Subject: Walking robot for our toy range

Hello,

We sell toys online and want a battery walking toy robot for children from three years. It should look like a red and yellow armoured fighter with winged shoulders, a blaster in one hand and a shield in the other, with lights and sounds. Its legs must really swing as it walks. The child should be able to raise the arms and turn the head, and both must stay where they are put. We plan 100,000 a year.

It should stand 330 to 410 mm to the top of the head, be at most 270 mm wide for our carton, and weigh at most 800 g with cells. On a hard floor it should walk at 30 mm/s or more, and it must stand on a 5 degree slope in any pose. It runs on 4.5 V from AA cells, at about 2 W, for 3 hours a set. Each hand holds an accessory of up to 20 g that a child can pull out and put back.

Parcels get thrown about, and broken toys come back at our cost. So the robot must survive four falls from 0.9 m onto a hard floor, a 40 N sideways pull on a foot, and a child who holds the legs while it runs. The battery compartment must meet EN IEC 62115. Our repair bench needs to change a motor or a circuit board without breaking anything.

We can pay 7.50 dollars a piece at the factory gate, without cells and carton. The maker is a toy moulder with hand assembly. Its moulds take two slides at most, and it has no equipment for welding plastic.

Can you send us a design?

Kind regards,
Product manager, toys

---

## What the brief asks of the structure

For loads I take 0.7 kg. Three cases matter:

- A fall from 0.9 m brings 0.7 × 9.81 × 0.9 = 6.2 J, on any corner.
- A 40 N sideways pull on a foot's rim, 172.5 mm below the hip, bends the hip with 6,900 N·mm.
- Held legs must not break a tooth or stall the motor.

Walking needs little. On a 5 degree slope the weight pulls back with 0.6 N, and I allow 0.7 N for rolling.

## How a top-heavy figure walks

With wings, head and cells high up, I expect the centre of mass about 190 mm above the floor.

| Question | Option | At the brief's limits | Result |
|---|---|---|---|
| Gait | Feet that step | Feet 76 mm apart and 53 wide: the body must sway 12 mm to reach one foot's edge, and 17 more on a 5 degree slope | Falls easily |
| | Driven wheels, still legs | Stable | Legs don't swing |
| | Feet slide on ratchet wheels, in opposite phase | All four wheels stay down | Chosen |
| Drive | A motor for each leg | Nothing keeps the legs in opposite phase without sensors | Costs more |
| | One motor, two opposed cranks | Phase is fixed by the shaft | Chosen |
| Cells | In the shins | Three cells don't divide between two legs; leads bend at the hips 8,100 times in 3 hours | Leads break |
| | In the back | Short leads, one door | Chosen |

A foot that swings forward rolls. One that swings back is locked by a pawl and pushes the body on.

## Legs that keep their soles flat

A crank with 3 mm of throw works in a slot 29 mm above the hip. The ankle is 145 mm below it, so each stroke is 2 × 145 × 3/29 = 30 mm. A foot fixed to its leg would tip 6 degrees and lift one axle of its 60 mm wheelbase by 6 mm. A rear link, as long as the strut from hip to ankle and 20 mm behind it, keeps the sole level.

The strut hangs on a 6 mm steel rod. If that rod takes the sideways pull alone, it sees 6,900/21.2 = 325 MPa, and drawn C10C yields at about 300 MPa; a 4 mm rod would see 1,098 MPa and bend. What share the rear link's rod takes is still to be worked out. The strut's hub is 14 mm long and spans the track of the 8 mm tyre, so the weight doesn't splay the leg. The strut is a channel, 14 mm deep at the hip. Pegs and bulkheads make the thigh shells bend with it.

## From motor to foot

A size 130 motor turns at about 6,500 rpm under load. Four spur stages (8:32, 10:30, 10:30, 10:40) give 144:1, so the crank makes 45 rpm. The ratchet may lose one of its 14 teeth a stroke, which is 3.1 mm on a 14 mm wheel. Speed is then 2 × 27 × 0.75 = 40 mm/s.

| At the crank | N·m |
|---|---|
| Needed: 1.3 N × 145 × 3/29 mm | 0.02 |
| Motor at working speed, estimated | 0.07 |
| Clutch slips, estimated | 0.14 |
| Motor at stall: 2.7 mN·m × 144 × 0.66 | 0.26 |

The clutch therefore slips before the motor stalls. Its spring presses ramped dogs together with 5 N. At slip, the last pinion's teeth carry 0.035 N·m/2.5 mm = 14 N, about 28 MPa over 4 mm of face, which acetal bears: it yields at about 60 MPa.

The price rules out rolling bearings. Gear shafts turn in moulded holes.

## Arms, head and what sticks out

The price also rules out jointed elbows. Each arm is two shells, moulded bent. The wings ride on the arms, and reach 2 × (72.5 + 48.5) = 242 mm across.

A raised arm needs about 0.04 N·m: 45 g at 50 mm and a 20 g accessory at 110 mm. A rubber ring of 2 mm cord, squeezed into a 1.7 mm gap, gives the friction; I estimate 0.08 N·m at the loosest. The neck's ring is squeezed only 10 % and greased, for small hands. Ribs stop arms and head, so the leads inside can't wind up.

Accessories have tapered grips that pull out of the fist. The lamp globe behind the shoulder is exposed in a fall, so its 15 mm stem is cemented in two decks of the back.

## Pieces, materials and processes

At 100,000 a year moulds pay for themselves. Without welding, shells are screwed and trim is cemented.

| Pieces | Material | Process | What it asks of the shape |
|---|---|---|---|
| Torso, head, limbs, wings, feet, accessories | ABS | Injection moulding | Walls mostly of 1.1 to 1.3 mm, drafted half shells, screw wells |
| Lenses, domes, globe | Translucent ABS | Injection moulding | Flanges or rims for cement |
| Face mask, chest and hip trim | ABS, chromed | Injection moulding, plating | Pegs on the chest and hip trim |
| Gearbox case, lid, motor cap | ABS | Injection moulding | Bearing pins in one mould half |
| Gears, cranks, struts, links, wheels, pawls | Acetal | Injection moulding | Two slides for the tyre's groove |
| Tyres | TPE | Injection moulding | Stretched on behind a flange |
| Shafts, rods, pins | Steel C10C | Cold heading | Collars or steps on which press fits end |
| Cell contacts | Brass, nickel plated | Stamping | Edges that slide into slots |
| Springs | Spring steel | Coiling | Closed ends |
| Circuit board | FR4 | Board making | Sockets on one side |

Foot, sole, strut, link and wheels each serve both sides, which saves moulds. Motor, speaker, switch, lamps, rubber rings, clips, plugs and screws are bought.

## Leads, assembly and repair

Three AA cells sit behind a door with a captive screw in a brass insert. A slide switch cuts everything. Leads run through the hollow neck and shoulders to plugs on one board. Forks on the gearbox grip the front half's leads, and a fence on each side keeps leads off the cranks.

Feet are filled upside down, so that axles and pawls lie in open cradles until the sole closes them. The gearbox comes next, then the legs on its rods. Gearbox, head and arms go into the torso front. The back is plugged in beside it and closed with six screws.

For repair, the back comes off and the board unplugs. The gearbox lifts out with the legs, and the motor leaves by two screws; its pinion passes through the lid's hole.

## Check against the brief

- **Look and age:** red and yellow, with wings, blaster and shield, as asked; the safety tests for children from three are to come.
- **Height and width:** met, 370 mm (330 to 410 asked) and 242 mm (at most 270).
- **Mass:** to be weighed. The plan is 600 g with cells; a sum of the pieces comes nearer 690 g. Both are under 800 g.
- **Speed:** 40 mm/s by calculation; to be tested as the cells run down.
- **5 degree slope:** not met facing downhill, otherwise to be tested. I estimate that it tips at 6.7 degrees in the worst pose; facing downhill it may roll off, because the wheels turn freely forward. Before release the wheels need a drag of just over 0.6 N in all, the pull of the slope, with which the robot must still walk at 30 mm/s. The model doesn't have this drag yet.
- **4.5 V:** met, 3 × 1.5 V in series. **2 W and 3 hours:** to be tested. They need 6 Wh, about all that three alkaline cells give. If the cells fall short, motor and lamps must draw less.
- **20 g accessories, poses that hold:** to be tested.
- **Swinging legs, movable arms and head:** met; feet stroke 30 mm, arms rise to 90 degrees, the head turns 30 each way.
- **Lights and sounds:** lamps, speaker and board have their places; the circuit is still to be worked out and tested.
- **Four falls, held legs:** to be tested.
- **40 N on a foot:** not met yet. I expect strut and torso to give way at 45 to 50 N at mid-foot, which is only 39 to 44 N at the rim. Strut, torso and hip rod must be made stronger, then tested.
- **EN IEC 62115:** the door needs a tool and keeps its screw; the type test is to come.
- **Repair, two slides, no welding:** met; motor and board come out by screws and plugs, the wheels need the most slides, two, and plastic pieces are screwed, pressed or cemented.
- **100,000 a year:** the processes suit it.
- **Price:** not costed; pieces, bought units and labour must be summed against 7.50 dollars before moulds are ordered. One motor, fixed elbows, moulded bearings and shared pieces serve it.

The foot's rim clears the floor by only 2.5 mm, so carpet may stop the robot.

design.py (build123d, millimetres) builds the pieces and their assembly, and ends with product, the parts list, where each made piece names the folder of its shop programs. Its other words: bodies: what moves as one, the first standing still; joins: how the copies of a body hold; joints: a tree, each at 0 in the pose drawn; stops: copies that meet at the end of a range; loops: pins that close a linkage; couples: gears, screws, belts and cables; followers: pushed along until they touch; rolls: how it runs on the floor; cables: drawn only; order: each copy with the way it comes from, and how far; show: about six seconds of the product at work; set: formed after fitting; along: threaded on before the wire is fixed; yearly: how many are made in a year; spec: the ratings, loads, sizes and flows of such a product; drives: what moves each axis; tools: tool points with their payload. Part 1 of 4:

FILE: design.py
"""Battery walking toy robot with winged shoulders, a blaster and a shield.

Its left is +x and it faces -y. The seam of torso, helmet and wings lies in y = 0.
Outlines are lists of corners (u, v) or (u, v, radius); "depth" is measured from a half shell's seam.
"""

import math
from functools import cache

from build123d import *


# Axes
LEG_X = 38
HIP_Y, HIP_Z, ANKLE_Z = -22, 175, 30
LINK_Y = HIP_Y + 20  # the link that keeps the sole level
CRANK_Z, THROW = HIP_Z + 29, 3  # 6 degrees of swing each way
ARM_X, SHOULDER_Z, NECK_Z = 72.5, 272, 303
SHOULDER_RANGE, NECK_RANGE = (-5, 90), (-30, 30)

CRANK_ANGLE, LEFT_RAISED, RIGHT_RAISED, HEAD_TURNED = 12, 5, 25, 13

# Mouldings
WALL, COVER, CASE_WALL, RIB = 1.3, 1.2, 1.5, 1.1  # walls: of torso, head and feet; of the limbs and what they carry; of the gearbox
DRAFT, RIB_DRAFT, SHUT_DRAFT = 1.5, 0.6, 3
PLAY, FIT, BOND = 0.25, 0.15, 0.08  # running, located, cemented
PRESS, LAND = 0.05, 2.5  # interference; the straight length of a long bore
PAST, FAR = 3, 70  # how far a body runs past its seam; a length that passes through any shell

# Tapping screws 2.6 x 8 and their bosses
SCREW_D, SCREW_L, SCREW_HEAD = 2.6, 8, (4.9, 2.2)
PILOT_D, PILOT_DEPTH, CLEAR_D, BOSS_D = 2.15, 18, 2.9, 4.8
WELL_D, WELL_WALL, WELL_FLOOR, SPIGOT = 5.4, 1.2, 1.5, 1
PEG_D = 3


def box(u0, u1, v0, v1, radius=0):
    return [(u0, v0, radius), (u1, v0, radius), (u1, v1, radius), (u0, v1, radius)]


def both(half):
    """An outline that is symmetric about u = 0, from its half."""
    return [*half, *[(-c[0], *c[1:]) for c in reversed(half) if c[0]]]


def flipped(corners):
    return [(-c[0], *c[1:]) for c in corners]


def polar(radius, angle, centre=(0, 0)):
    return centre[0] + radius * math.cos(math.radians(angle)), centre[1] + radius * math.sin(math.radians(angle))


# Torso. The outlines lie in x and z; the front is side 1 and the rear side -1.
FRONT = Plane.XZ
REAR_SHARE = 0.68  # the rear's depth against the front's
CHEST_X = 54.5
CHEST = [  # x, underside, lower crease, depth, upper crease, depth of the shoulder, top
    (0, 237, 245, 48, 279, 20, 300),
    (24, 237, 245, 47.5, 279, 20, 301.5),
    (40, 239, 247, 42, 280, 18, 304),
    (CHEST_X, 243, 254, 33, 282, 15, 303),
]
CHEST_RIM = (52, 1)  # from x, height
TRUNK = [  # z, half width, depth, half width of the front, depth of the flank
    (164, 49, 43, 24, 33),
    (183, 54.5, 44, 24, 35.5),
    (198, 48, 42, 24, 34),
    (208, 40.5, 38.5, 24, 31),
    (223, 38.5, 39, 22, 28),
    (247, 51, 46, 23, 33),
]
SKIRT = [(16, 166.8), (60, 177.5), (60, 140), (16, 140)]  # cut away over the thighs
BELT = [(210.5, 42, 41, 25, 32), (219.5, 41.5, 41, 24, 31)]
BELT_LINKS = [box(x, x + 3.2, 211.5, 218.5) for x in (23.5, 28, 32.5)]
CROTCH_X, CROTCH = 17, [(151.5, -PAST, 0), (152.5, 24, 14), (159, 43, 12), (172, 46.5, 6), (186, 46, 0), (188, -PAST, 0)]
KEEL, KEEL_DEPTH = both([(6, 148.5), (8, 159)]), 24
THIGH_GAP = (19, 41, 9.5)  # from x outward, depth in front and behind
SKIRT_LIP = 0.1  # the gap reaches to the wall, so that the thigh swings clear
NECK_RING = [(0, 288), (26, 288), (21, NECK_Z - 0.5, 1.5), (0, NECK_Z + 0.8)]
THROAT, THROAT_BEAD = [(286, 16.5, 35), (NECK_Z - 1.5, 14.5, 21.5)], 1.3  # z, half width, depth
NECK_BORE, NECK_PLATE = 27.6, 3.7  # the neck's O-ring runs in the bore with silicone grease
SHOULDER_BORE, SHOULDER_RING_D, SHOULDER_FACE = 17.4, 30, 56.75
ARM_STOP_W, NECK_STOP_W = 3.6, 2.4  # the ribs that end the travel of arms and head
TORSO_SCREWS = [(s * x, z, tip) for x, z, tip in ((45, 288.2, 4), (31.5, 228, 14), (40, 191, 17)) for s in (1, -1)]
COLLAR_PLANE = Plane((0, -34, 290), (1, 0, 0), (0, -math.sin(math.radians(35)), math.cos(math.radians(35))))
COLLAR = both([(26, -20, 30), (42, 0, 26), (39, 24, 3), (24, 22, 2), (21, -1, 14), (10, -9.5, 14)])
OVERLAY_T, COLLAR_CROWN = 1.6, (2, 3.6, 1.8)  # the crown's distance from the collar's edge, its height, and that of the hollow under it
COLLAR_LAMP, COLLAR_LAMP_SUNK = (27, 284.5), 6.6  # an LED on each side shines into the hollow under the crown
SHOULDER_RIBS = [[(43, z), (50.5, z + 2), (50.5, z + 3.6), (43, z + 1.6)] for z in (283, 287.5, 292)]
SURROUND = [(24.7, 245.5), (44, 247.5), (51, 253), (51, 281), (24.7, 272)]
RIVET_D = 2
SURROUND_RIVETS = [(27.3, z) for z in (249, 254, 259, 264, 269)] + [(32, 249), (37, 249.3), (42, 249.7), (46.3, 252), (32, 270.3), (37, 271.6), (42, 272.8), (47, 273.5), (49.5, 256), (49.5, 261.5), (49.5, 267)]
SURROUND_PEGS = [(27, 248.6), (46, 276.5)]
GEM = [(29.7, 252.7), (43, 252), (47.8, 256.5), (47.8, 267.5), (44.5, 270.5), (29.7, 266.8)]
GEM_CENTRE, GEM_TILT, GEM_HIGH = (39.5, 260.5), 25, 3
LENS_T, FLANGE = 1.4, 1.5  # the rim by which a lens is cemented behind its window
CHEST_PAD, CHEST_PAD_DEPTH = box(-20.5, 20.5, 246.5, 270.5, 4.5), 52
PANEL_Z, PANEL = 258.5, (27, 12.5, 1.3)  # width, height, thickness
PANEL_PEG_X = 4
VENT = [(23.5, 240.5), (40, 240), (28, 231.5)]
BELLY = both([(0, 200), (13, 207.5), (18.5, 221), (12.5, 232)])
BELLY_DEPTH, BELLY_PEAK = 44, (221.5, 5)  # z and height of the lens's point
COD, COD_DEPTH, COD_BAR = both([(10.5, 169), (13.5, 198.2)]), 51, box(-2.6, 2.6, 177.5, 190, 0.6)
STRIPE = [(23.5, 209), (28, 209), (28, 193), (15, 188.5), (15, 192.5), (23.5, 196)]
ORNAMENT_AT, ORNAMENT_D, ORNAMENT_DEPTH, ORNAMENT_HIGH = (21.5, 182), 13, 45, 3.4
HIP_STUD = (39, 199)
HIP_PLATE = [(33, 177), (45, 179), (46, 187), (42.5, 192), (33, 192)]

# The back: cell bay, switch, speaker and the stand of the lamp globe
CELL_D, CELL_L, CELL_PITCH, CELL_Y = 14.3, 50.3, 15.8, 24  # IEC LR6 (AA), 14.5 x 50.5 at most
BAY_X, BAY_Z, BAY_FLOOR, BACK = 24, (230.7, 288.3), 16.7, 35
BACKPACK = box(-30, 30, 222, 298.8, 4)
CONTACT_T, CONTACT_H, CONTACT_W, TAIL = 0.5, 13.5, 14.2, (3, 5, 0.25)  # the tail's width, length and bend radius
PIP_D, PIP_HIGH = 2.4, 0.8  # it meets a cell's plus, or centres a spring
GUIDE_SLOT, GUIDE_LAP, GUIDE_HIGH = 0.7, 1.4, 11  # the ribs behind which the contacts' edges slide in
DOOR, DOOR_TAB, DOOR_TAB_X = both([(26, BAY_Z[0] - WALL, 2), (26, 290.5, 2), (6, 290.5, 1), (4.5, 297, 3)]), (8, 3), 12
DOOR_SCREW_Z = 293.3
DOOR_SCREW, DOOR_SCREW_NECK, DOOR_SCREW_HEAD = (2.5, 8), (1.8, 5), (5, 2.1)  # a captive M2.5, as EN IEC 62115 asks of a toy
RETAINER, INSERT = (5.5, 2, 0.5), (3.5, 4)  # the washer on its neck, and the brass insert that it enters
SWITCH_Z, SWITCH_PAD, SWITCH_DEPTH = 213, box(-24, 24, 203, 226, 3), 28.6
BOARD, BOARD_T, BOARD_Y, BOARD_SCREW_X = (54, 27), 1.6, 16.5, 17
SPEAKER_Z, GRILLE_D, GRILLE_DEPTH = 183.5, 32, 32.5
GRILLE, GRILLE_HOLE = [(0, 1), (3.7, 6), (7.3, 12), (10.8, 18)], 2.3  # radius and number of holes
GLOBE_AT, GLOBE_STAND, GLOBE_STAND_DEPTH = (43, 28), box(32.5, 53.5, 283.2, 301.8, 3), 38.5
GLOBE_STEM, GLOBE_DECK = (15, 1.7), (293.6, 295.6)  # the stem's diameter and wall; a second deck holds its end
CRADLE_X, CRADLE_T, CRADLE_HIGH = 8, 1.3, 12  # the ribs that seat the gearbox
YOKES, YOKE_X, YOKE_TIP = [(184, 32), (251, 28)], 19, 22  # the level ones: z and depth of the notch; half width; depth of the prongs
LED_D = 3

# Head
HELMET = [  # z, half width, depth in front, depth behind
    (308, 24, 22.5, 22), (315, 24.6, 24, 24.3), (322, 25, 25, 25.8), (329, 24.9, 25.4, 26.2), (336, 24.2, 25, 25.4), (343, 22.9, 23.6, 23.5),
    (349, 20.9, 21.2, 20.8), (354, 18.2, 17.8, 17.8), (358, 14.6, 13.6, 14), (360.6, 10, 9, 9.4), (362, 4.6, 3.8, 4),
]
HELMET_FULL = 2.3
FACE = both([(7, 310), (11, 321), (13.5, 331), (17.8, 336), (17.8, 343), (0, 345)])
MASK = both([*FACE[:4], (17.8, 341), (5, 334), (0, 335)])
MASK_RIM, VISOR_RIM = both([(9, 311), (13, 321), (15.5, 330), (16.3, 333, 1), (5, 332.5)]), both([(15, 341.5), (15, 345.5), (0, 347)])
VISOR = both([*MASK[6:3:-1], *FACE[4:6]])
BROWS = [(both([(0, 345.4), (19, 343.6), (17, 348.5), (8, 352), (0, 348.5)]), 2.3), (both([(0, 350.5), (17, 350), (13, 356), (4.5, 357.5), (0, 356)]), 1.3)]
CHEEK = [(8.2, 309.5), (20.5, 309.5), (22, 322), (12.4, 322.5)]
CHEEK_BAR = [(13.2, 324.5), (21.8, 324.5), (21.5, 334), (19, 335), (14.6, 330.4)]
CREST_FOOT, CREST = 347, [(5.8, 370, 11, 18.5, 5, 22), (11.5, 359.5, 7, 15, 4, 17)]  # x, top; depth on top and at the foot, in front and behind
CREST_BARS = (360.5, 363, 365.5)
EAR_Z, EAR = 328, [(0, 21), (12, 21), (11, 26.2, 2), (7, 27.3), (6, 28.4, 1), (0, 28.9)]
EAR_FIN = [(21, 336), (26, 336), (24.8, 346.5), (22, 350), (17, 347.5)]
NECK_D, NECK_ROOM, NECK_FLANGE_D, NECK_RING_SIZE = 35, 20.6, 33, (24, 2)  # the neck's O-ring, bore and cord
HELMET_SCREWS = [(0, 351.5, 2), (17, 317, 0), (-17, 317, 0)]
NOSE = both([(5, 325.5), (3.2, 335.5)])  # nose, lips and gills have flat facets
LIPS = [both([(6, 319), (5, 322)]), both([(5.5, 310.8), (7.8, 316.8)])]
GILLS = [[(7.6 - k, 326 - 5 * k), (12 - 1.3 * k, 328.7 - 5 * k), (12.5 - 1.3 * k, 331.2 - 5 * k), (8.2 - k, 328.5 - 5 * k)] for k in range(2)]
VISOR_LAMP, TEMPLE_DEPTH = (0, 340, 15), 12.3

# Lamp globe behind the left shoulder
CUP = [(0, 15.8), (9, 18.3), (18, 20)]  # height, radius
CUP_PETALS, CUP_FOOT, CUP_FOOT_D, GLOBE_D, GLOBE_CENTRE = 8, 1.8, 18, 26.5, 21.5

# Left arm, from the shoulder's axis. The outlines lie in y and z; the outer half is side 1 and the inner -1.
SIDE = Plane.YZ
SHOULDER, SHOULDER_W = box(-20, 17, -17, 18, 5), 15.5
SHOULDER_LIP = box(-21, 18, -18.5, -12.5, 2)
ARM = [(-18, -8, 5), (-18, -34, 4), (-28, -50, 8), (-54.5, -58.5, 4.6), (-47, -82, 4.6), (-6, -71, 12), (8, -52, 14), (11, -8, 5)]
ARM_W = 13.8
FIST_AT, FOREARM_DROP = (-60, -73.5), 16
HAND = Plane((0, *FIST_AT), (0, -math.cos(math.radians(FOREARM_DROP)), -math.sin(math.radians(FOREARM_DROP))), (-1, 0, 0))  # u forward, v up
FIST, FIST_W = box(-16, 14.3, -11.3, 11.3, 3), 11.7
FINGER_PITCH, FINGER = 5.8, (-1, 15.8, 12.8)  # a finger's tip, knuckle and half width
THUMB = box(-11, 7, 5.5, 12.6, 3.3)
SOCKET, SOCKET_RIB = (10, 8), -5  # the hole in the fist, and the rib that guides a grip lower down
GRIP_W, GRIP_FOOT, GRIP_TAPER = (SOCKET[1] + PRESS) / 2, -7.5, 1.5  # half its width; its taper locks it in the fist
ARM_SCREWS = [(-18, -53, 0), (-43, -67, 0), (-3, -25, 0)]
DOME_D, DOME_HIGH, DOME_LAMP = 25, 14.5, 8
DOME_RINGS = (40, 62)  # their latitudes
HUB_D, HUB_BORE, HUB_FLAT, HUB_FLANGE, HUB_RING_SIZE = 14, 9, 12.6, (26, 2.8), (14, 2)
HUB_SEAT = 6  # how far the hub reaches into the arm
WING = [  # x, ridge, depth of the ridge, z and depth of the break, depth at the hem
    (-17, 32.5, 6, 18, 24, 32),
    (3, 39.5, 5.5, 20, 23, 32),
    (19, 45, 5, 23, 19, 30),
    (34, 48, 4.5, 30, 11, 28),
    (51, 46.5, 3.5, 38, 6, 24),
]
WING_HEM, WING_REAR_SHARE = -8, 0.86
WING_EDGE = [(-13.5, 0.7), (3.5, 0.7), (11, 8), (26.5, 12.5), (33.5, 21), (29, 26.5), (37.5, 32), (48.5, 44), (42.5, 54), (-13.5, 54)]
WING_PANEL, WING_PANEL_HIGH = [(-11.5, 3), (2.5, 3), (10, 10.3), (25, 14.5), (30.5, 21), (21, 36), (8, 35), (-11.5, 30)], 1.1
WING_FIELDS = [  # sunk in the panel: the lower field, four level louvres and three slanted ones
    [(-8.5, 5.5), (1, 5.5), (8.5, 12.6), (23.5, 16.3), (23.5, 18.3), (-8.5, 17.3)],
    *[[(5 + k, z), (26.5 - 1.9 * k, z), (25.4 - 1.9 * k, z + 1.7), (5.6 + k, z + 1.7)] for k, z in enumerate((22, 25, 28, 31))],
    *[[(x, 22), (x + 2.2, 22), (x + 5, top), (x + 2.8, top)] for x, top in ((-9, 29), (-4.6, 30.3), (-0.2, 31.5))],
]
WING_SPAR = [(31.2, 37.5), (32.8, 37.5), (31.2, 45), (29.6, 45)]
FEATHERS = [(3, 39.2), (13, 42.8), (23, 45.7), (33, 47.6), (42, 47.4)]
WING_SCREWS = [(0, 10.8, 8), (34, 36.5, -2.5)]
WING_RIB_X = 11  # ribs that stand on the shoulder
FIN_FOOT = ARM_W + 0.2
FIN = [  # x, then six corners: rear top, front top, wrist top, wrist bottom, elbow, rear
    (1, 13.5, -36, -20.5, -26.5, -49.5, -62, -47.5, -90, -2, -74, 14.5, -54),
    (FIN_FOOT, 12.5, -36.7, -19.5, -28, -48, -63, -46, -88, -2, -72, 13.5, -54),
    (25, 11.5, -37.5, -10, -36.5, -35, -64, -31, -76, -1, -66.5, 12.5, -52),
    (36, 10.5, -38.7, -3, -39.5, -17, -56, -12.5, -65, 2, -59.5, 11.5, -48),
]
FIN_LOBE, FIN_LOBE_DEPTH = [(2.5, -46.5, 2.5), (2.5, -37.5, 7), (9, -31.3, 9), (FIN_FOOT + 1, -30.5), (FIN_FOOT + 1, -48.5)], 18.5  # over the forearm, in x and z
FIN_RIBS, FIN_RIM = (-35.5, -38, -40.5, -43, -45.5), (0.7, 1.9, 0.8)  # the rim round its studs: from and to how far in, and its height
FIN_STUDS, FIN_PEGS = [(6, -44), (0.5, -49.5), (-5.5, -55.5)], [(-3, -48), (-24, -64)]

# Blaster, in the hand's plane
BLASTER_W, BARREL_V, TUBE_V, SCOPE_V = 7, 29.7, 18.7, 45
BLASTER_BODY = [(76, 23), (76, 36.4), (8, 37.5), (3, 42), (-12, 42.5), (-21, 36), (-21, 25.5), (-2, 20), (8, 22)]
BARREL = [(0, 62), (6, 62), (6, 79), (7, 80), (7, 89), (6, 90), (6, 97, 1), (0, 97.5)]
TUBE = [(0, 12), (6.3, 12.5, 1), (6.3, 72), (5.3, 73), (5.3, 80.5, 1), (0, 81)]
SCOPE = [(0, -8), (4, -7.6), (4, 13), (5.2, 15), (5.2, 21.5, 0.8), (0, 21.9)]
SIGHT, SIGHT_SLOT = [(81, 34), (73, 43.5), (52, 44.5), (50, 34)], box(56, 69, 38.3, 40.6, 1)
SCOPE_MOUNT, BLASTER_WEB = [(11, 33), (9, 44), (-8, 51), (-12.5, 37)], box(16, 68, TUBE_V, BARREL_V)
BLASTER_RAIL, BLASTER_CHEEK = box(23, 55, 28, 31.4, 1.2), box(-17, 2, 25, 29, 1.8)  # the relief of its flanks
BLASTER_SCREWS = [(64.5, 29.7, -2.4), (-2, 33.5, -2.4)]

# Shield, facing +z
SHIELD = [(39.5, 0), (39, 3.2), (35.5, 3.8), (34.5, 5), (26, 6), (24, 8.6), (14, 12.6, 25), (7, 13.4), (6.2, 15.2), (4.5, 15.4), (0.9, 20, 1), (0, 20.2)]
SHIELD_BAYS, SHIELD_STUD_R, SHIELD_AT = 5, 30, (13, 1)
GRIP_V, GRIP_WALL, SHIELD_SEAT = 17, 2.6, 6.5

# Left leg, from its own middle plane
THIGH = [  # z, front, rear, half width outside and inside
    (104, -32, 5.8, 15, 15.5), (116, -32.5, 6.8, 15.5, 16), (128, -33, 7.6, 15.5, 16), (140, -35, 9, 17.5, 17), (152, -36.5, 10, 18.5, 17.6),
    (163, -36.5, 9.2, 17.5, 17.6), (174, -33.5, 7.2, 12, 17), (182, -31, 6, 9.5, 16.5),
]
THIGH_FULL = 3.6
CALF, CALF_W = box(-30.5, 4, 50, 112, 4), 12.5  # inside the shin armour
ANKLE_BLOCK, ANKLE_W = box(-30.5, 4.5, 39.5, 57, 4.5), 15
ANKLE_CAP = (44.2, 15.5, 20)  # z, diameter and half length of the barrel across the ankle
KNEE_AT, KNEE_D, KNEE_W, KNEE_TEETH = (-8, 116), 19, 17.6, 8
THIGH_SCREWS = [(-12, 140, 0), (-12, 82, 0)]
STRUT_X, STRUT_T, STRUT_PEGS = -9.5, 2.4, (158, 110, 52)  # a bulkhead at each peg makes the shells bend with the strut
SHIN_Y = -5  # the seam of the shin armour
SHIN = [  # z, half width at the seam, half width and depth in front, half width and depth behind
    (50, 23.6, 21.2, 34.5, 20, 20),
    (66, 23.8, 19.6, 36, 20, 20),
    (113, 20.8, 16.5, 38, 17.5, 15),
    (126, 20.2, 16.4, 38.3, 17.5, 14),
]
SHIN_BANDS = [(49, 55.5, 0.9), (57, 63, 0.5)]  # from z, to z, height
SHIN_FRAME = (66.5, 104, 109, 9, 0.6)  # the step round the chevrons: three heights, its depth and how far it stands out
KNEE_CAP, KNEE_CAP_DEPTH = both([(15.8, 111, 4), (15.2, 145.5, 9)]), 39.5
SHIN_TOP = [(20, 109), (-10, 112.5), (-28, 119), (-34, 129), (-38, 150), (20, 150)]  # cut away behind the knee cap, in y and z
ROSETTE_Z, ROSETTE_D = 125, 15
SHIN_PANEL = both([(16, 65), (11.5, 103)])
CHEVRONS, CHEVRON_RUN = (65, 71.5, 78, 84.5, 91), (-35, -19, 11)  # z of each foot; from y, to y, rise
SHIN_RIDGE = [(50, 62, 4.6), *[(z, z + 4.2, 4.6) for z in (66, 71, 76, 81, 86, 91)], (96.5, 110, 6)]
SHIN_SLOTS = (2.2, 1.1, 2.1)  # three in each end block of the ridge: width, height, pitch
SHIN_SCREWS, SHIN_SEAT = [(0, 97, 9), (0, 68, 9)], (16, 5.5)  # a seat rib's half width, and how far it reaches round the calf

# Foot
FOOT_RIM, FOOT_RIM_Z = box(-26.3, 26.3, -56, 29.5, 3), (2.5, 7)  # it stands on its wheels; the rim meets the floor at 6 degrees of roll
FOOT = [(5.5, 24.6, -54, 27.6, 3), (17, 23.3, -50, 26.3, 5), (27, 21.8, -45, 24.8, 6), (33, 20, -40.5, 22.5, 6), (35.5, 16.5, -36, 18.5, 6)]  # z, half width, toe, heel, corner
TOE_PLATE = [(6, 14.5, -55), (25.5, 13.3, -48.3)]  # z, half width, front
TOE_STEPS = [(-5, 0.5, 12), (-1, 5, 19)]  # from x, to x, height
INSTEP = [(22, 12.6, -46.5), (44, 12, -37.5)]
INSTEP_BACK, RAIL_X, PISTON_X, PISTON_D = -32.5, 10.6, 4.7, 6.4
ANKLE_GAP, SOLE_Z, SOLE_T = box(-9.8, 9.8, HIP_Y - 6.5, LINK_Y + 5, 1), 3, RIB
LUG_X, KEEPER_X = 10.7, 13  # the upper's ribs, with the cradles, and the sole's, which close them
FOOT_SCREWS = [(17.2, -14, 15), (-17.2, -14, 15)]
WHEEL_Y, WHEEL_D, TYRE_W, TYRE_SEAT = (-43.5, 16.5), 14, 8, 9.6
TYRE_FLANGE = (11.2, 1.1)  # diameter and thickness; the tyre lies between it and the teeth
RATCHET, RATCHET_X = (14, 5.1, 6.2, 100), (4, 8)  # teeth, root and tip radius, and where the first stands
PAWL_AT, PAWL_D, PAWL_L = (5.3, 8.8), 2.4, 6.7  # from the wheel's axle
PAWL_DROP, PAWL_LIFT, PAWL_WEIGHT = 26, 20, 2.9  # its slant at rest, the turn from there to its stop, and the top of its weight
ROD_D, SHAFT_D, PIN_L = 3, 2, 28

# Gearbox. Its shafts lie along x
MODULE, SHIFT, MESH_PLAY = 0.5, 0.3, 0.05
STAGES = [(8, 32), (10, 30), (10, 30), (10, 40)]  # pinion and wheel, from the motor on: 144 to 1
STAGE_ANGLES = [90, 90, 60, 55]  # the way from each wheel to its pinion, from +y
SHAFTS = [(HIP_Y, CRANK_Z)]  # y and z of the motor, three gear shafts and the crankshaft
for teeth, angle in zip(STAGES[::-1], STAGE_ANGLES[::-1]):
    SHAFTS.insert(0, polar(MODULE * sum(teeth) / 2 + MESH_PLAY, angle, SHAFTS[0]))
PINION_X = [(4.5, 10), (2.5, 7), (-9.5, -4.7), (-3.5, 1.5)]
WHEEL_X = [(7, 9.5), (3, 5.5), (-8.6, -5.35), (-3, 1)]
DOGS, DOG_R, DOG_HIGH, DOG_DISC_D = 6, 4.2, 0.8, 11  # the slip clutch
CLUTCH_SPRING = {"wire": 0.5, "outer": 5.5, "active_coils": 5, "free_length": 13.2, "fitted_length": 8, "ends": "closed"}  # 5 N: it slips at 0.14 N m on the crank
COLLAR_D, COLLAR_L, CLUTCH_SHAFT_D = 6.4, 2.4, 3
DOG_FACE, SPRING_SEAT = WHEEL_X[2][1] + 0.05, WHEEL_X[2][0] - CLUTCH_SPRING["fitted_length"]  # the two shoulders of the clutch shaft
CASE = [(-26, 159), (7.5, 159), (7.5, 257), (-27, 257), (-27, 219), (-35, 209), (-35, 199), (-29, 178)]
CASE_X, CASE_RADIUS = 12.5, 4
CASE_SCREWS = [(SHAFTS[0][0], 251.8, 1), (0, 196, 1), (-12, 166, 1)]
CASE_LUGS = (-20.5, 1)  # y of the lid's lugs under the case's top wall
SHAFT_END, CLUTCH_SHAFT_END, SPRING_CUP_X, FUNNEL_D = 17, -25, -21, 4.2
CRANKSHAFT_D, CRANK_X, CRANK_D, CRANK_PIN_D = 4, 21.5, 12, 5
CRANK_FACE, CRANK_FLAT = LEG_X + STRUT_X - 1, 1.4  # the flat's distance from the shaft's axis
CRANKSHAFT_END = CRANK_FACE - 1
HIP_ROD_D, HIP_HUB, HIP_CLIP = 6, 14, (5, 0.7, 11)  # the hub spans the track of the wheels. E-clip DIN 6799 5: groove, thickness, diameter
LINK_ROD_D, LINK_HUB, LINK_CLIP = 4, 6, (3.2, 0.6, 7)  # E-clip DIN 6799 3.2
LEVER_W, BLADE_W, LINK_W, EYE_D = 11.6, 8.4, 6.6, 7  # the strut's width above the hip and at the ankle
STRUT_FLANGE, LEVER_DEPTH = 2, 6
LEVER_TIP = [(33, 3.2), (27, LEVER_DEPTH)]  # its flanges run out, clear of the waist
STRUT_DEPTH = [*LEVER_TIP, (10, LEVER_DEPTH), (3, HIP_HUB), (-30, HIP_HUB), (-72, 6), (-111, 6), (-119, 9)]  # of its channel, by the height over the hip; it is shallow past the shin's posts
GUARD_Y, GUARD_Z, GUARD_X = -7, (183, 219), 34  # a fence between the wires and the cranks
FORK_Y, FORK_Z, FORK_L = (-20.2, -16.8), 253.2, 15  # a clip for the wires on each side
MOTOR_POST, MOTOR_CAP_X = 14, 33

# Bought units
MOTOR_D, MOTOR_FLATS, MOTOR_L, MOTOR_END_CAP = 20.1, 15.1, 25, 5  # can motor 130
MOTOR_BOSS, MOTOR_SHAFT_L, MOTOR_TABS = (6.1, 1.6), 9, (6.6, 3)  # the terminals' place and length
SPEAKER_D, SPEAKER_H, SPEAKER_RIM, SPEAKER_RIM_H = 28, 5, 2, 0.6
SPEAKER_TRAY, SPEAKER_FLOOR, SPEAKER_CUP, SPEAKER_VENT = 2.6, 22, 13.5, 2.2
SWITCH, SWITCH_LEVER, SWITCH_TRAVEL, SWITCH_PINS, SWITCH_HOLE = (12.7, 6.9, 8), (4, 3, 4), 4, (-4.7, 0, 4.7), 1.6
CELL_SPRING = {"wire": 0.5, "outer": 5.4, "active_coils": 4, "free_length": 9, "fitted_length": 5.5, "ends": "closed"}

# JST PH sockets on the board's inner side, and their keyed plugs
WIRE_D, PH_PITCH, PH_HOLE = 1, 2, 0.8
PH_END, PH_SIDES, PH_FLOOR, PH_HIGH, PH_MATED = 1.95, (-2.8, 1.7), 1.65, 6, 8  # the housing round its row of pins, and its heights
SOCKETS = {  # its pairs of wires, number of ways, place in the board's own x and y, and turn
    "chest": (["right chest", "right collar", "belly", "left collar", "left chest"], 10, -23, 0, -90),
    "supply": (["speaker", "cells"], 4, 23, 5.5, 90),
    "motor": (["motor"], 3, 23.6, -6, -90),
    **{name: ([name], 2, x, y, 180 * (x < 0)) for name, x, y in (("visor", -16.5, -9.5), ("right dome", -16.5, 9.5), ("left dome", 16.5, 9.5), ("globe", 16.5, -9.5))},
}


# ---------------------------------------------------------------- features that many pieces use


def slope(angle):
    return math.tan(math.radians(angle))


def sides(corners):
    """The direction of each side, and 1 or -1 as the outline runs to the left or the right."""
    points = [Vector(c[0], c[1]) for c in corners]
    pairs = list(zip(points, points[1:] + points[:1]))
    return [(b - a).normalized() for a, b in pairs], math.copysign(1, sum(a.cross(b).Z for a, b in pairs))


def inset(corners, by, radius=0):
    """The outline moved inward, by one amount or by one for each side. Radius is for corners that name none."""
    ways, hand = sides(corners)
    by = by if isinstance(by, list) else [by] * len(corners)
    moved = []
    for k, c in enumerate(corners):
        turn = ways[k - 1].cross(ways[k]).Z * hand
        shift = (ways[k] * by[k - 1] - ways[k - 1] * by[k]) / turn
        r = c[2] if len(c) > 2 else radius
        moved.append((c[0] + shift.X, c[1] + shift.Y, r and max(r - math.copysign(1, turn) * by[k], 0.3)))
    return moved


def outline(corners, origin, u, v, blended=False):
    """A closed wire of lines and corner arcs, in the plane of u and v. Blended: with parabolas for the arcs."""
    ways, _ = sides(corners)
    count = len(corners)
    half = [math.radians(ways[k - 1].get_angle(ways[k])) / 2 for k in range(count)]
    back = [(c[2] if len(c) > 2 else 0) * math.tan(h) for c, h in zip(corners, half)]
    room = [0.94 * math.dist(corners[k][:2], corners[(k + 1) % count][:2]) / max(back[k] + back[(k + 1) % count], 1e-9) for k in range(count)]
    runs = []
    for k, c in enumerate(corners):
        at, cut = Vector(c[0], c[1]), back[k] * min(1, room[k - 1], room[k])
        middle = at if blended else at + (ways[k] - ways[k - 1]).normalized() * cut * math.tan(half[k] / 2)
        run = [at - ways[k - 1] * cut, middle, at + ways[k] * cut] if cut else [at]
        runs.append([origin + u * p.X + v * p.Y for p in run])
    edges = []
    for run, following in zip(runs, runs[1:] + runs[:1]):
        edges += [(Edge.make_bezier if blended else Edge.make_three_point_arc)(*run)] if len(run) > 1 else []
        edges.append(Edge.make_line(run[-1], following[0]))
    return Wire(edges)


def pad(plane, corners, z0, z1, radius=0, edge=0, bevel=0, draft=DRAFT, wall=0, at=None):
    """The outline extruded from z0 to z1, narrowing by its draft, with a round edge or a bevel on top.
    It has its true size at z0, or at the height named. With wall: the room inside it."""
    way, true = math.copysign(1, z1 - z0), z0 if at is None else at
    z0, z1 = z0 - way * bool(wall), z1 - way * wall
    levels = [(z0, 0), (z1 - way * bevel, 0), (z1, bevel)] if bevel else [(z0, 0), (z1, 0)]
    wires = [outline(inset(corners, wall + more + (z - true) * way * slope(draft), radius), plane.origin + plane.z_dir * z, plane.x_dir, plane.y_dir) for z, more in levels]
    solid = Solid.make_loft(wires, ruled=True)
    if edge > wall + 0.2:
        solid = solid.fillet(edge - wall, solid.faces().sort_by(Axis(plane.origin, plane.z_dir * way))[-1].edges())
    return solid


def post(plane, spot, z0, z1, d, draft=RIB_DRAFT):
    """A round post or hole from z0 to z1, d across at z0, narrowing by its draft."""
    base = Plane(plane.from_local_coords((spot[0], spot[1], z0)), plane.x_dir, plane.z_dir * math.copysign(1, z1 - z0))
    length = abs(z1 - z0)
    return Solid.make_cone(d / 2, d / 2 - length * slope(draft), length, base) if draft else Solid.make_cylinder(d / 2, length, base)


def rib(plane, corners, tip, way):
    """A rib that has this outline at its tip and runs that way, thickening, into the shell."""
    return pad(plane, corners, tip, tip + way * FAR, draft=-RIB_DRAFT)


def turned(origin, axis, seam, profile):
    """The profile (radius, height) revolved about the axis."""
    return Solid.revolve(Face(outline(profile, Vector(origin), Vector(seam), Vector(axis))), 360, Axis(origin, axis))


def eased(rows, count, short=(0, 0)):
    """Rows at even steps, on curves through the given ones that never overshoot them. They stop so far short of the ends."""
    steps = [b[0] - a[0] for a, b in zip(rows, rows[1:])]
    rates = [[(v - u) / h for u, v in zip(a, b)] for a, b, h in zip(rows, rows[1:], steps)]
    slopes = [rates[0], *([2 * p * q / (p + q) if p * q > 0 else 0 for p, q in zip(a, b)] for a, b in zip(rates, rates[1:])), rates[-1]]
    out = []
    for i in range(count):
        s, k = short[0] + i * (sum(steps) - sum(short)) / (count - 1), 0
        while k < len(steps) - 1 and s > steps[k]:
            s, k = s - steps[k], k + 1
        t, h = s / steps[k], steps[k]
        out.append([(1 + 2 * t) * (1 - t) ** 2 * a + t * (1 - t) ** 2 * h * p + t * t * (3 - 2 * t) * b + t * t * (t - 1) * h * q for a, b, p, q in zip(rows[k], rows[k + 1], slopes[k], slopes[k + 1])])
    return out


def seamed(body, frame, wall):
    """A half body, ended flat at its seam; a room ends a little past it."""
    return (body - beyond(Plane((0, 0, 0), frame[0], frame[1]), 1, -1 if wall > 0 else 0)).solid()


def hull(frame, rows, section, wall=0, smooth=0, lean=DRAFT, shut=(True, True)):
    """A loft through section(row) at each row's first number. Frame: the ways across, deep and along.
    Smooth: the number of sections of a flowing loft. Its ends lean in with the depth, for draft.
    With wall: the room inside it, which runs past an end that isn't shut."""
    across, deep, along = map(Vector, frame)
    ends = [wall if closed else -2 * bool(wall) for closed in shut]
    rows = eased(rows, smooth, ends) if smooth else rows
    places, cuts = [r[0] for r in rows], [section(*r[1:]) for r in rows]
    wires, last = [], len(rows) - 1
    for k, corners in enumerate(cuts):
        a, b = max(k - 1, 0), min(k + 1, last)
        drift = [Vector(q[0] - p[0], q[1] - p[1]) / (places[b] - places[a]) for p, q in zip(cuts[a], cuts[b])]
        walls = [wall * min(math.hypot(1, way.cross(drift[j] + drift[(j + 1) % len(drift)]).Z / 2), 2) for j, way in enumerate(sides(corners)[0])]
        place = places[k] + (0 if smooth else ends[0] * (k == 0) - ends[1] * (k == last))
        tilt = slope(lean) * (1 - 2 * k / last if smooth else (k == 0) - (k == last))
        wires.append(outline(inset(corners, walls), along * place, across, deep + along * tilt, bool(smooth)))
    body = Solid.make_loft(wires, ruled=not smooth)
    return seamed(body, frame, wall) if lean else body


def oval(frame, place, u0, u1, depth, full, lean=0):
    """Half a rounded section from u0 to u1; full is 2 for an ellipse and more for a squarer one."""
    across, deep, along = map(Vector, frame)
    deep += along * slope(lean)
    middle, half, points = (u0 + u1) / 2, (u1 - u0) / 2, []
    for k in range(15):
        c, s = polar(1, 180 * k / 14)
        reach = (abs(c) ** full + abs(s) ** full) ** (-1 / full)
        high = s * reach * (depth + PAST) - PAST
        points.append(along * place + deep * high + across * (middle + c * reach * (half - high * slope(SHUT_DRAFT))))
    return Wire([Edge.make_spline(points, parameters=list(range(15))), Edge.make_line(points[-1], points[0])])


def depth_at(skin, plane, spot):
    """How high a skin stands over that spot of the plane."""
    hits = skin.find_intersection_points(Axis(plane.from_local_coords(tuple(spot[:2])), plane.z_dir))
    return max(plane.to_local_coords(point).Z for point, _ in hits)


def lifted(skin, plane, by):
    return skin.moved(Location(plane.z_dir * by))


def column(skin, plane, corners, radius=0, grow=0, draft=DRAFT):
    """The outline carried through a skin along the plane's normal, true to size where it meets the skin."""
    depths = [depth_at(skin, plane, c) for c in corners]
    return pad(plane, inset(corners, -grow, radius), max(min(depths) - 9, 0.5), max(depths) + 7, draft=draft, at=sum(depths) / len(depths))


def relief(skin, plane, corners, high, radius=0):
    """A raised field that follows a skin."""
    return column(skin, plane, corners, radius) & lifted(skin, plane, high)


def recess(skin, plane, corners, deep, radius=0):
    """What a sunk field takes from a skin."""
    return column(skin, plane, corners, radius, draft=-DRAFT) - lifted(skin, plane, -deep)


def beyond(plane, side, level=0):
    """All that lies across the seam from the half shell on that side."""
    return pad(plane, box(-500, 500, -500, 500), level, level - side * 200, draft=0)


def batches(features):
    """The features in groups whose members stand clear of each other."""
    groups = []
    for feature in features:
        room = feature.bounding_box(optimal=False)
        clear = lambda other: max(*(other.min - room.max), *(room.min - other.max)) > 0.05
        free = [group for group in groups if all(clear(other) for _, other in group)]
        free[0].append((feature, room)) if free else groups.append([(feature, room)])
    return [[feature for feature, _ in group] for group in groups]


def join(*features):
    """Adds features to the piece that is being built."""
    for group in batches(features):
        add(group)


def cut(*features):
    for group in batches(features):
        add(group, mode=Mode.SUBTRACT)


def fused(*bodies):
    with BuildPart() as whole:
        join(*bodies)
    return whole.part


def within(fittings, core):
    """Bosses and ribs, ended inside the wall that they stand on."""
    return [solid for fitting in fittings for solid in (fitting & core).solids()]


def bosses(plane, spots, side):
    """Screw bosses of the half on that side of the plane. A spot is (u, v, height of the boss's tip)."""
    return [post(plane, s, s[2], s[2] + side * FAR, BOSS_D, -RIB_DRAFT) - post(plane, s, s[2], s[2] + side * PILOT_DEPTH, PILOT_D) for s in spots]


def wells(plane, spots, side):
    """The tubes that the other half sends to those bosses."""
    return [post(plane, s, s[2] + side * SPIGOT, s[2] - side * FAR, WELL_D + 2 * WELL_WALL, -RIB_DRAFT) for s in spots]


def well_holes(plane, spots, side):
    """In each tube: the seat that takes the boss's tip, the screw's hole and the room for its head."""
    seat, mouth, far = BOSS_D / 2 + 0.1, WELL_D / 2, WELL_D / 2 + FAR * slope(RIB_DRAFT)
    profile = [(0, SPIGOT), (seat + 0.25, SPIGOT), (seat, SPIGOT - 0.3), (seat, 0), (CLEAR_D / 2, 0), (CLEAR_D / 2, -WELL_FLOOR), (mouth, -WELL_FLOOR), (far, -FAR), (0, -FAR)]
    return [turned(plane.from_local_coords(s), plane.z_dir * side, plane.x_dir, profile) for s in spots]


def screw_places(plane, spots, side):
    return [Plane(plane.from_local_coords((u, v, tip - side * WELL_FLOOR)), plane.x_dir, plane.z_dir * -side).location for u, v, tip in spots]


def lamp_socket(plane, spot, mouth, end):
    """A tube for a 3 mm LED, from its mouth to the lens."""
    way = math.copysign(1, end - mouth)
    return post(plane, spot, mouth, end, LED_D + 2.2, -1) - post(plane, spot, mouth, end + way, LED_D + BOND, 0)


def mirrored(part, plane=Plane.YZ):
    with BuildPart() as other:
        add(part)
        mirror(about=plane, mode=Mode.REPLACE)
    return other.part


# ---------------------------------------------------------------- torso


def share(side):
    return 1 if side > 0 else REAR_SHARE


def chest_section(side, under, low, depth, high, shoulder, top):
    k = share(side)
    return [(under, -PAST, 0), (under + 1.5, (depth - 9) * k, 4), (low, depth * k, 5), (high, depth * k, 16 * k), (top - 2.5, shoulder * k, 26), (top, -PAST, 0)]


def trunk_section(side, half, depth, front, flank):
    return both([(half, -PAST, 0), (half - 2, flank * share(side), 12), (front, depth * share(side), 24)])


def along_x(side):
    return (0, 0, 1), (0, -side, 0), (1, 0, 0)


def along_z(side):
    return (1, 0, 0), (0, -side, 0), (0, 0, 1)


@cache
def chest(side, wall=0):
    return hull(along_x(side), flipped(CHEST[:0:-1]) + CHEST, lambda *row: chest_section(side, *row), wall, smooth=11)


@cache
def trunk(side, wall=0):
    return hull(along_z(side), TRUNK, lambda *row: trunk_section(side, *row), wall, smooth=13)


def throat(wall=0, more=0):
    body = hull(along_z(1), THROAT, lambda half, depth: both([(half + more, -PAST, 0), (half + more - 2, depth + more, 11 + more)]), wall)
    return body & beyond(Plane.XY, 1, NECK_Z - NECK_PLATE - 0.5) if wall else body


def belt(side, wall=0):
    return hull(along_z(side), BELT, lambda *row: trunk_section(side, *row), wall)


def torso_forms(side, wall=0):
    """The bodies of a torso half, or with wall their rooms."""
    skirts = [pad(FRONT, inset(corners, -wall), -side * 2 * PAST, side * FAR, draft=-DRAFT, at=0) for corners in (SKIRT, flipped(SKIRT))]
    crotch = [(z, depth * share(side) if depth > 0 else depth, radius) for z, depth, radius in CROTCH]
    under = NECK_PLATE * wall / WALL
    ring = [(0, 286), (NECK_RING[1][0] - wall, 286), (NECK_RING[2][0] + under / 3 - wall, NECK_RING[2][1] - under), (0, NECK_RING[2][1] + 0.7 - under)] if wall else NECK_RING
    forms = [
        chest(side, wall),
        trunk(side, wall).cut(*skirts),
        belt(side, wall),
        hull(along_x(side), [(-CROTCH_X, 2), (2.5 - CROTCH_X, 0), (CROTCH_X - 2.5, 0), (CROTCH_X, 2)], lambda less: inset(crotch, [less] * 5 + [0]), wall),
        pad(FRONT, KEEL, -side, side * KEEL_DEPTH * share(side), radius=2, bevel=1, wall=wall, at=0),
        turned((0, 0, 0), (0, 0, 1), (0, side, 0), ring),
    ]
    if side > 0:
        return forms + [
            throat(wall),
            pad(FRONT, CHEST_PAD, 40, CHEST_PAD_DEPTH, bevel=3, wall=wall, at=48),
            pad(FRONT, inset(BELLY, -FLANGE - WALL - 0.3, 1), 30, BELLY_DEPTH, wall=wall, at=BELLY_DEPTH),
            pad(FRONT, COD, 36, COD_DEPTH, radius=3.5, bevel=3, wall=wall, at=46),
        ]
    return forms + [
        pad(FRONT, BACKPACK, 1, -BACK, bevel=2, wall=wall, at=-BACK),
        pad(FRONT, SWITCH_PAD, -16, -SWITCH_DEPTH, wall=wall, at=-SWITCH_DEPTH),
        post(FRONT, (0, SPEAKER_Z), -20, wall - GRILLE_DEPTH, GRILLE_D + 1 - 2 * wall, 2),
        pad(FRONT, GLOBE_STAND, 1, -GLOBE_STAND_DEPTH, edge=2.5, draft=RIB_DRAFT, wall=wall, at=-GLOBE_AT[1]),
    ]


@cache
def torso_core(side):
    return fused(beyond(FRONT, side), *torso_forms(side, WALL / 2))


@cache
def torso_gaps(side):
    """Where neck, shoulders and thighs pass the seam."""
    x, reach = THIGH_GAP[0], THIGH_GAP[1 if side > 0 else 2]
    thigh = [(x, side * PAST), (60, side * PAST), (60, -side * reach), (x + reach * slope(SHUT_DRAFT), -side * reach, 5)]
    return [
        post(Plane.XY, (0, 0), NECK_Z - 8, NECK_Z + 5, NECK_BORE, 0),
        *[post(SIDE, (0, SHOULDER_Z), s * (CHEST_X - 6), s * (CHEST_X + 8), SHOULDER_BORE, 0) for s in (1, -1)],
        *[pad(Plane.XY, corners, 160, 181, draft=0) & trunk(side, WALL + SKIRT_LIP) for corners in (thigh, flipped(thigh))],
    ]


def torso_half(side, details=()):
    rim = [(x, *min(eased(CHEST, 45), key=lambda row: abs(row[0] - x))[1:]) for x in (CHEST_RIM[0], CHEST_X + 0.6)]
    ring = [(0, CHEST_X - 3), (SHOULDER_RING_D / 2 + 0.5, CHEST_X - 3), (SHOULDER_RING_D / 2, SHOULDER_FACE - 0.4), (0, SHOULDER_FACE + 0.55)]
    with BuildPart() as half:
        join(*torso_forms(side))
        join(*[hull(along_x(side), rows, lambda *row: inset(chest_section(side, *row), -CHEST_RIM[1])) for rows in (rim, flipped(rim[::-1]))])
        join(*[turned((0, 0, SHOULDER_Z), (s, 0, 0), (0, side, 0), ring) for s in (1, -1)])
        join(*details)
        cut(beyond(FRONT, side), *torso_forms(side, WALL), *torso_gaps(side))
    return half.part


def yoke(z, depth):
    """A level rib across the front, notched round the gearbox."""
    half = CASE_X + FIT + 0.1
    notch = pad(FRONT, box(-half, half, z - RIB, z + RIB), YOKE_TIP - 1, depth, draft=RIB_DRAFT, at=YOKE_TIP)
    return rib(FRONT, box(-YOKE_X, YOKE_X, z - RIB / 2, z + RIB / 2), YOKE_TIP, 1) - notch


def cradle(side):
    """Ribs that seat the gearbox. The upright ones fit round its corners, and carry the torso on its top; level ones hold it sideways."""
    low, high, back, front = CASE[0][1], CASE[2][1], CASE[1][0], CASE[3][0]
    if side > 0:  # the seat opens toward the other half
        seat = [*CASE[3:], CASE[0], (back, low - 0.4, 0), (back, high + 0.4, 0)]
        ribs = [(low - 10, low + 7, 12, FAR), (high - 12, high + CRADLE_HIGH, 12, FAR)]  # from z, to z, tip, root
    else:
        seat = [(back, low - 9, 0), CASE[2], (front, high + 0.4, 0), (front, low - 9, 0)]
        ribs = [(low - 3, low + 7, -back, -FAR), (high - 12, high + CRADLE_HIGH, 1, 1 - BAY_FLOOR)]
    upright = [
        pad(FRONT, box(x - CRADLE_T / 2, x + CRADLE_T / 2, z0, z1), tip, root, draft=-RIB_DRAFT)
        - pad(SIDE, inset(seat, (CASE_X - CASE_WALL - x) * slope(RIB_DRAFT) - FIT, CASE_RADIUS), -CASE_X, CASE_X, draft=0)
        for x in (CRADLE_X, -CRADLE_X) for z0, z1, tip, root in ribs
    ]
    return upright + [yoke(*level) for level in YOKES if side > 0]


def shoulder_stops(side):
    """Each half has one, so that a pair of them takes a hand's push on the arm."""
    inner = CHEST_X - WALL - 3.4
    return [rib(FRONT, box(s * inner, s * CHEST_X, SHOULDER_Z - ARM_STOP_W / 2, SHOULDER_Z + ARM_STOP_W / 2), side * (SHOULDER_BORE / 2 + 0.2), side) for s in (1, -1)]


def ornament_spots():
    return [ORNAMENT_AT, *flipped([ORNAMENT_AT])]


def collar_lamps():
    mouth = depth_at(chest(1), FRONT, COLLAR_LAMP) - COLLAR_LAMP_SUNK
    return [(*spot, mouth) for spot in (COLLAR_LAMP, *flipped([COLLAR_LAMP]))]


def make_torso_front():
    top, low = chest(1), trunk(1)
    pairs = lambda outlines: [way for corners in outlines for way in (corners, flipped(corners))]
    details = [relief(top, FRONT, corners, 1.1) for corners in pairs(SHOULDER_RIBS)]
    details += [relief(low, FRONT, corners, 0.8) for corners in pairs([STRIPE, HIP_PLATE])]
    details += [relief(low, FRONT, inset(corners, -1.5, 0.5), 1.5) - recess(low, FRONT, corners, -0.2) for corners in pairs([VENT])]
    details += [post(FRONT, spot, 38, ORNAMENT_DEPTH, ORNAMENT_D + 1.5, 3) for spot in ornament_spots()]
    details += [turned(FRONT.from_local_coords((*spot, depth_at(low, FRONT, spot))), FRONT.z_dir, FRONT.x_dir, [(0, -12), (3.6, -12), (3, 2, 2.6), (0, 2.2)]) for spot in (HIP_STUD, *flipped([HIP_STUD]))]
    details += [relief(belt(1), FRONT, corners, 0.9, 1) for corners in pairs(BELT_LINKS)]
    details += [throat(more=THROAT_BEAD) & lifted(top, Plane.XY, THROAT_BEAD)]
    details += [pad(FRONT, COD_BAR, COD_DEPTH - 0.5, COD_DEPTH + 0.8, draft=10)]
    pegs = [*SURROUND_PEGS, *flipped(SURROUND_PEGS), (PANEL_PEG_X, PANEL_Z), (-PANEL_PEG_X, PANEL_Z), *ornament_spots()]
    with BuildPart() as front:
        add(torso_half(1, details))
        sockets = [lamp_socket(FRONT, spot, spot[2], FAR) for spot in collar_lamps()]
        join(*within(bosses(FRONT, TORSO_SCREWS, 1) + cradle(1) + shoulder_stops(1) + sockets, torso_core(1)))
        # windows of the lenses and of the collar's lamps, and holes for the pegs of the trim
        cut(*[column(top, FRONT, corners) for corners in pairs([GEM])])
        add(pad(FRONT, BELLY, BELLY_DEPTH - 3, BELLY_DEPTH + 3, radius=1, at=BELLY_DEPTH), mode=Mode.SUBTRACT)
        cut(*[post(FRONT, spot, spot[2], FAR, LED_D + BOND, 0) for spot in collar_lamps()])
        cut(*[post(FRONT, spot, 30, 56, PEG_D, 0) for spot in pegs])
    return front.part


def bay(wall=0):
    """The cell bay, or with wall the box round it."""
    return pad(FRONT, inset(box(-BAY_X, BAY_X, *BAY_Z), -wall), wall - BAY_FLOOR, -BACK - 1, draft=-RIB_DRAFT, at=-BAY_FLOOR)


def door_notches():
    half = DOOR_TAB[0] / 2 + PLAY
    return [pad(FRONT, box(x - half, x + half, BAY_Z[0] - WALL - 0.3, BAY_Z[0] + 1), WALL + 1.9 - BACK, -BACK - 1, draft=0) for x in (DOOR_TAB_X, -DOOR_TAB_X)]


def contact_spots():
    """x and z of the back of each plate, and the way that it faces: two terminals, then two bridges."""
    low, high = BAY_Z
    return [(CELL_PITCH, low, 1), (-CELL_PITCH, high, -1), (CELL_PITCH / 2, high, -1), (-CELL_PITCH / 2, low, 1)]


def contact_guides():
    """At each end of the bay, a rib in both corners and one between the two plates. Each plate's edges lie in slots of them."""
    spots, guides = contact_spots(), []
    widths = [CONTACT_W] * 2 + [CONTACT_W + CELL_PITCH] * 2
    lap = CELL_PITCH + CONTACT_W / 2 - GUIDE_LAP
    for z, up in zip(BAY_Z, (1, -1)):
        slots = [pad(FRONT, box(x - wide / 2 - FIT, x + wide / 2 + FIT, z - up * WALL, z + up * GUIDE_SLOT), -BAY_FLOOR, -BACK, draft=-RIB_DRAFT) for (x, level, _), wide in zip(spots, widths) if level == z]
        for x0, x1 in ((-BAY_X - 0.5, -lap), (lap - CELL_PITCH, 2 * CELL_PITCH - lap), (lap, BAY_X + 0.5)):
            guide = pad(FRONT, box(up * x0, up * x1, z - up * 0.5, z + up * (GUIDE_SLOT + RIB + 0.3)), 0.5 - BAY_FLOOR, -BAY_FLOOR - GUIDE_HIGH, draft=RIB_DRAFT)
            guides.append(guide.cut(*slots))
    return guides


def insert_seat():
    """How deep the insert's face lies. It is set from inside, so that the screw draws it against a floor."""
    return BACK + WALL - DOOR_SCREW_NECK[1]

def door_screw_hole():
    """A recess for the washer, the way for the thread, and the insert's hole."""
    washer, seat, end = BACK - RETAINER[2] - 0.2, insert_seat(), insert_seat() - INSERT[1]
    mouth, r = RETAINER[0] / 2 + 0.2, INSERT[0] / 2
    profile = [(0, BACK), (mouth, BACK), (mouth, washer), (CLEAR_D / 2, washer), (CLEAR_D / 2, seat), (r, seat), (r, end + 0.3), (r + 0.3, end), (0, end)]
    return turned((0, 0, DOOR_SCREW_Z), (0, 1, 0), (1, 0, 0), profile)


def globe_hole(above=2):
    """Through the stand's top and its deck."""
    return post(Plane.XY, GLOBE_AT, GLOBE_STAND[2][1] + above, GLOBE_DECK[0] - 0.3, GLOBE_STEM[0] + 2 * (BOND + above * slope(RIB_DRAFT)))


def make_torso_rear():
    board_spots = [(s * BOARD_SCREW_X, SWITCH_Z, -BOARD_Y - BOARD_T) for s in (1, -1)]
    inner = WALL - GRILLE_DEPTH
    seat = [(SPEAKER_D / 2 - SPEAKER_RIM, -0.5), (SPEAKER_D / 2 + 1.4, -0.5), (SPEAKER_D / 2 + 1.3, 3), (SPEAKER_D / 2 + FIT + 0.2, 3), (SPEAKER_D / 2 + FIT, 1), (SPEAKER_D / 2 - SPEAKER_RIM, 1)]
    fittings = [
        bay(WALL),
        *wells(FRONT, TORSO_SCREWS, 1),
        *bosses(FRONT, board_spots, -1),
        rib(FRONT, box(-INSERT[0], INSERT[0], BAY_Z[1] + WALL / 2, NECK_Z), INSERT[1] - insert_seat(), -1),
        rib(FRONT, box(GLOBE_STAND[0][0] + 0.6, GLOBE_STAND[1][0] - 0.6, *GLOBE_DECK), GLOBE_STEM[0] / 2 + 2 - GLOBE_AT[1], -1),
        turned(FRONT.from_local_coords((0, SPEAKER_Z, inner)), FRONT.z_dir, FRONT.x_dir, seat),
        *cradle(-1),
        # stops of the shoulders and of the neck
        *shoulder_stops(-1),
        pad(FRONT, box(-NECK_STOP_W / 2, NECK_STOP_W / 2, DOOR_SCREW_Z + INSERT[0] / 2 + 0.6, NECK_Z), -NECK_BORE / 2 - 0.4, -BACK, draft=-RIB_DRAFT),
    ]
    with BuildPart() as rear:
        add(torso_half(-1))
        join(*within(fittings, torso_core(-1)))
        cut(bay(), *door_notches(), globe_hole(), *well_holes(FRONT, TORSO_SCREWS, 1))
        join(*[pad(FRONT, box(x - RIB / 2, x + RIB / 2, BAY_Z[0] + 9, BAY_Z[1] - 9), 0.5 - BAY_FLOOR, -CELL_Y - 1, draft=RIB_DRAFT, at=-CELL_Y) for x in (CELL_PITCH / 2, -CELL_PITCH / 2)])
        join(*contact_guides())
        cut(door_screw_hole())
        with BuildSketch(FRONT.offset(-BAY_FLOOR)):  # slots for the contacts' tails
            with Locations(*[(x, z + up * (CONTACT_T + FIT) / 2) for x, z, up in contact_spots()]):
                Rectangle(TAIL[0] + FIT, CONTACT_T + FIT)
        extrude(amount=WALL, mode=Mode.SUBTRACT)
        with BuildSketch(FRONT.offset(inner)):  # grille, and the slot of the switch
            with Locations((0, SPEAKER_Z)):
                for radius, count in GRILLE:
                    with PolarLocations(radius, count):
                        Circle(GRILLE_HOLE / 2)
        extrude(amount=-WALL, mode=Mode.SUBTRACT)
        with BuildSketch(FRONT.offset(WALL - SWITCH_DEPTH)):
            with Locations((0, SWITCH_Z)):
                RectangleRounded(SWITCH_LEVER[0] + SWITCH_TRAVEL + 1, SWITCH_LEVER[1] + 1, 0.5)
        extrude(amount=-WALL, mode=Mode.SUBTRACT)
    return rear.part


def door_feet():
    """The two tabs that hook under the back."""
    z0, half = DOOR[0][1], DOOR_TAB[0] / 2
    return [box(x - half, x + half, z0 - DOOR_TAB[1], z0 + RIB + 0.2) for x in (DOOR_TAB_X, -DOOR_TAB_X)]


def make_battery_door():
    under = WALL + 0.1 - BACK
    with BuildPart() as door:
        add(pad(FRONT, DOOR, -BACK, -BACK - WALL, edge=0.6, draft=0))
        for foot in door_feet():
            add(pad(FRONT, box(foot[0][0], foot[1][0], DOOR[0][1], foot[2][1]), -BACK, under, draft=0))
            add(pad(FRONT, foot, under, under + 1.3, draft=0))
        # ribs that keep the cells down, and ridges for the thumb
        join(*[pad(FRONT, box(x - RIB / 2, x + RIB / 2, BAY_Z[0] + 9, BAY_Z[1] - 9), -BACK, -CELL_Y - CELL_D / 2 - 0.3, at=-CELL_Y - CELL_D / 2) for x in (-CELL_PITCH, 0, CELL_PITCH)])
        join(*[pad(FRONT, box(-10, 10, z, z + 1.6, 0.7), -BACK - WALL, -BACK - WALL - 0.6, draft=10) for z in (274, 278, 282)])
        add(post(FRONT, (0, DOOR_SCREW_Z), -BACK, -BACK - WALL, CLEAR_D, 0), mode=Mode.SUBTRACT)
    return door.part


def collar_hollow(more=0):
    """The channel under the crown, along which the light spreads."""
    return pad(Plane.XY, inset(COLLAR, COLLAR_CROWN[0] + LENS_T - more), -22, 14, at=0) & lifted(COLLAR_PLANE.to_local_coords(chest(1)), Plane.XY, COLLAR_CROWN[2] + more)


def make_collar_lens():
    skin = COLLAR_PLANE.to_local_coords(chest(1))
    with BuildPart() as lens:
        for less, high in ((0, OVERLAY_T + 0.4), COLLAR_CROWN[:2]):
            add(pad(Plane.XY, inset(COLLAR, less), -22, 14, at=0) & lifted(skin, Plane.XY, high))
        cut(lifted(skin, Plane.XY, BOND), collar_hollow())
    return lens.part


def rivet(spot, depth):
    return turned(FRONT.from_local_coords((*spot, depth)), FRONT.z_dir, FRONT.x_dir, [(0, -1.2), (RIVET_D / 2, -1.2), (RIVET_D / 2 - 0.05, 0.9, 0.8), (0, 0.95)])


@cache
def make_left_lens_surround():
    skin, face = chest(1), lifted(chest(1), FRONT, OVERLAY_T)
    with BuildPart() as surround:
        add(relief(skin, FRONT, SURROUND, OVERLAY_T, 1))
        join(*[rivet(spot, depth_at(face, FRONT, spot)) for spot in SURROUND_RIVETS])
        cut(lifted(skin, FRONT, BOND), column(skin, FRONT, GEM))
        pegs = [post(FRONT, spot, depth + 3, depth - 2, PEG_D - BOND) for spot in SURROUND_PEGS for depth in [depth_at(skin, FRONT, spot)]]
        join(*within(pegs, lifted(skin, FRONT, OVERLAY_T / 2)))
    return surround.part


def make_right_lens_surround():
    return mirrored(make_left_lens_surround())


def facets(corners, centre, level, high, table, tilt=0):
    """A cut stone: upright sides to a girdle at that level, tilted about z, and facets that rise to a small table."""
    point = lambda c, size, rise: FRONT.from_local_coords((centre[0] + (c[0] - centre[0]) * size, centre[1] + (c[1] - centre[1]) * size, level + rise - (c[0] - centre[0]) * size * slope(tilt)))
    return Solid.make_loft([Wire.make_polygon([point(c, size, rise) for c in corners]) for size, rise in ((1.15, -12), (1.1, 0), (table, high))], ruled=True)


def gem_level():
    return depth_at(chest(1), FRONT, GEM_CENTRE) + 0.8


def gem_lamp():
    return (*GEM_CENTRE, gem_level() - 6.5)


@cache
def make_left_chest_lens():
    skin, level = chest(1), gem_level()
    stone = facets(GEM, GEM_CENTRE, level, GEM_HIGH, 0.3, GEM_TILT)
    with BuildPart() as lens:
        add(stone & column(skin, FRONT, GEM, grow=-FIT))
        add(column(skin, FRONT, GEM, grow=FLANGE) & lifted(chest(1, WALL), FRONT, -BOND))
        cut(lifted(chest(1, WALL), FRONT, -BOND - LENS_T), lifted(stone, FRONT, -LENS_T - 0.3) & column(skin, FRONT, GEM, grow=-LENS_T))
        add(lamp_socket(FRONT, GEM_CENTRE, gem_lamp()[2], level + 8) & lifted(stone, FRONT, -LENS_T / 2))
    return lens.part


def make_right_chest_lens():
    return mirrored(make_left_chest_lens())


def belly_lamp():
    return (0, BELLY_PEAK[0], BELLY_DEPTH - 3.5)


def belly_stone():
    return facets(BELLY, (0, BELLY_PEAK[0]), BELLY_DEPTH + 0.3, BELLY_PEAK[1], 0.22)
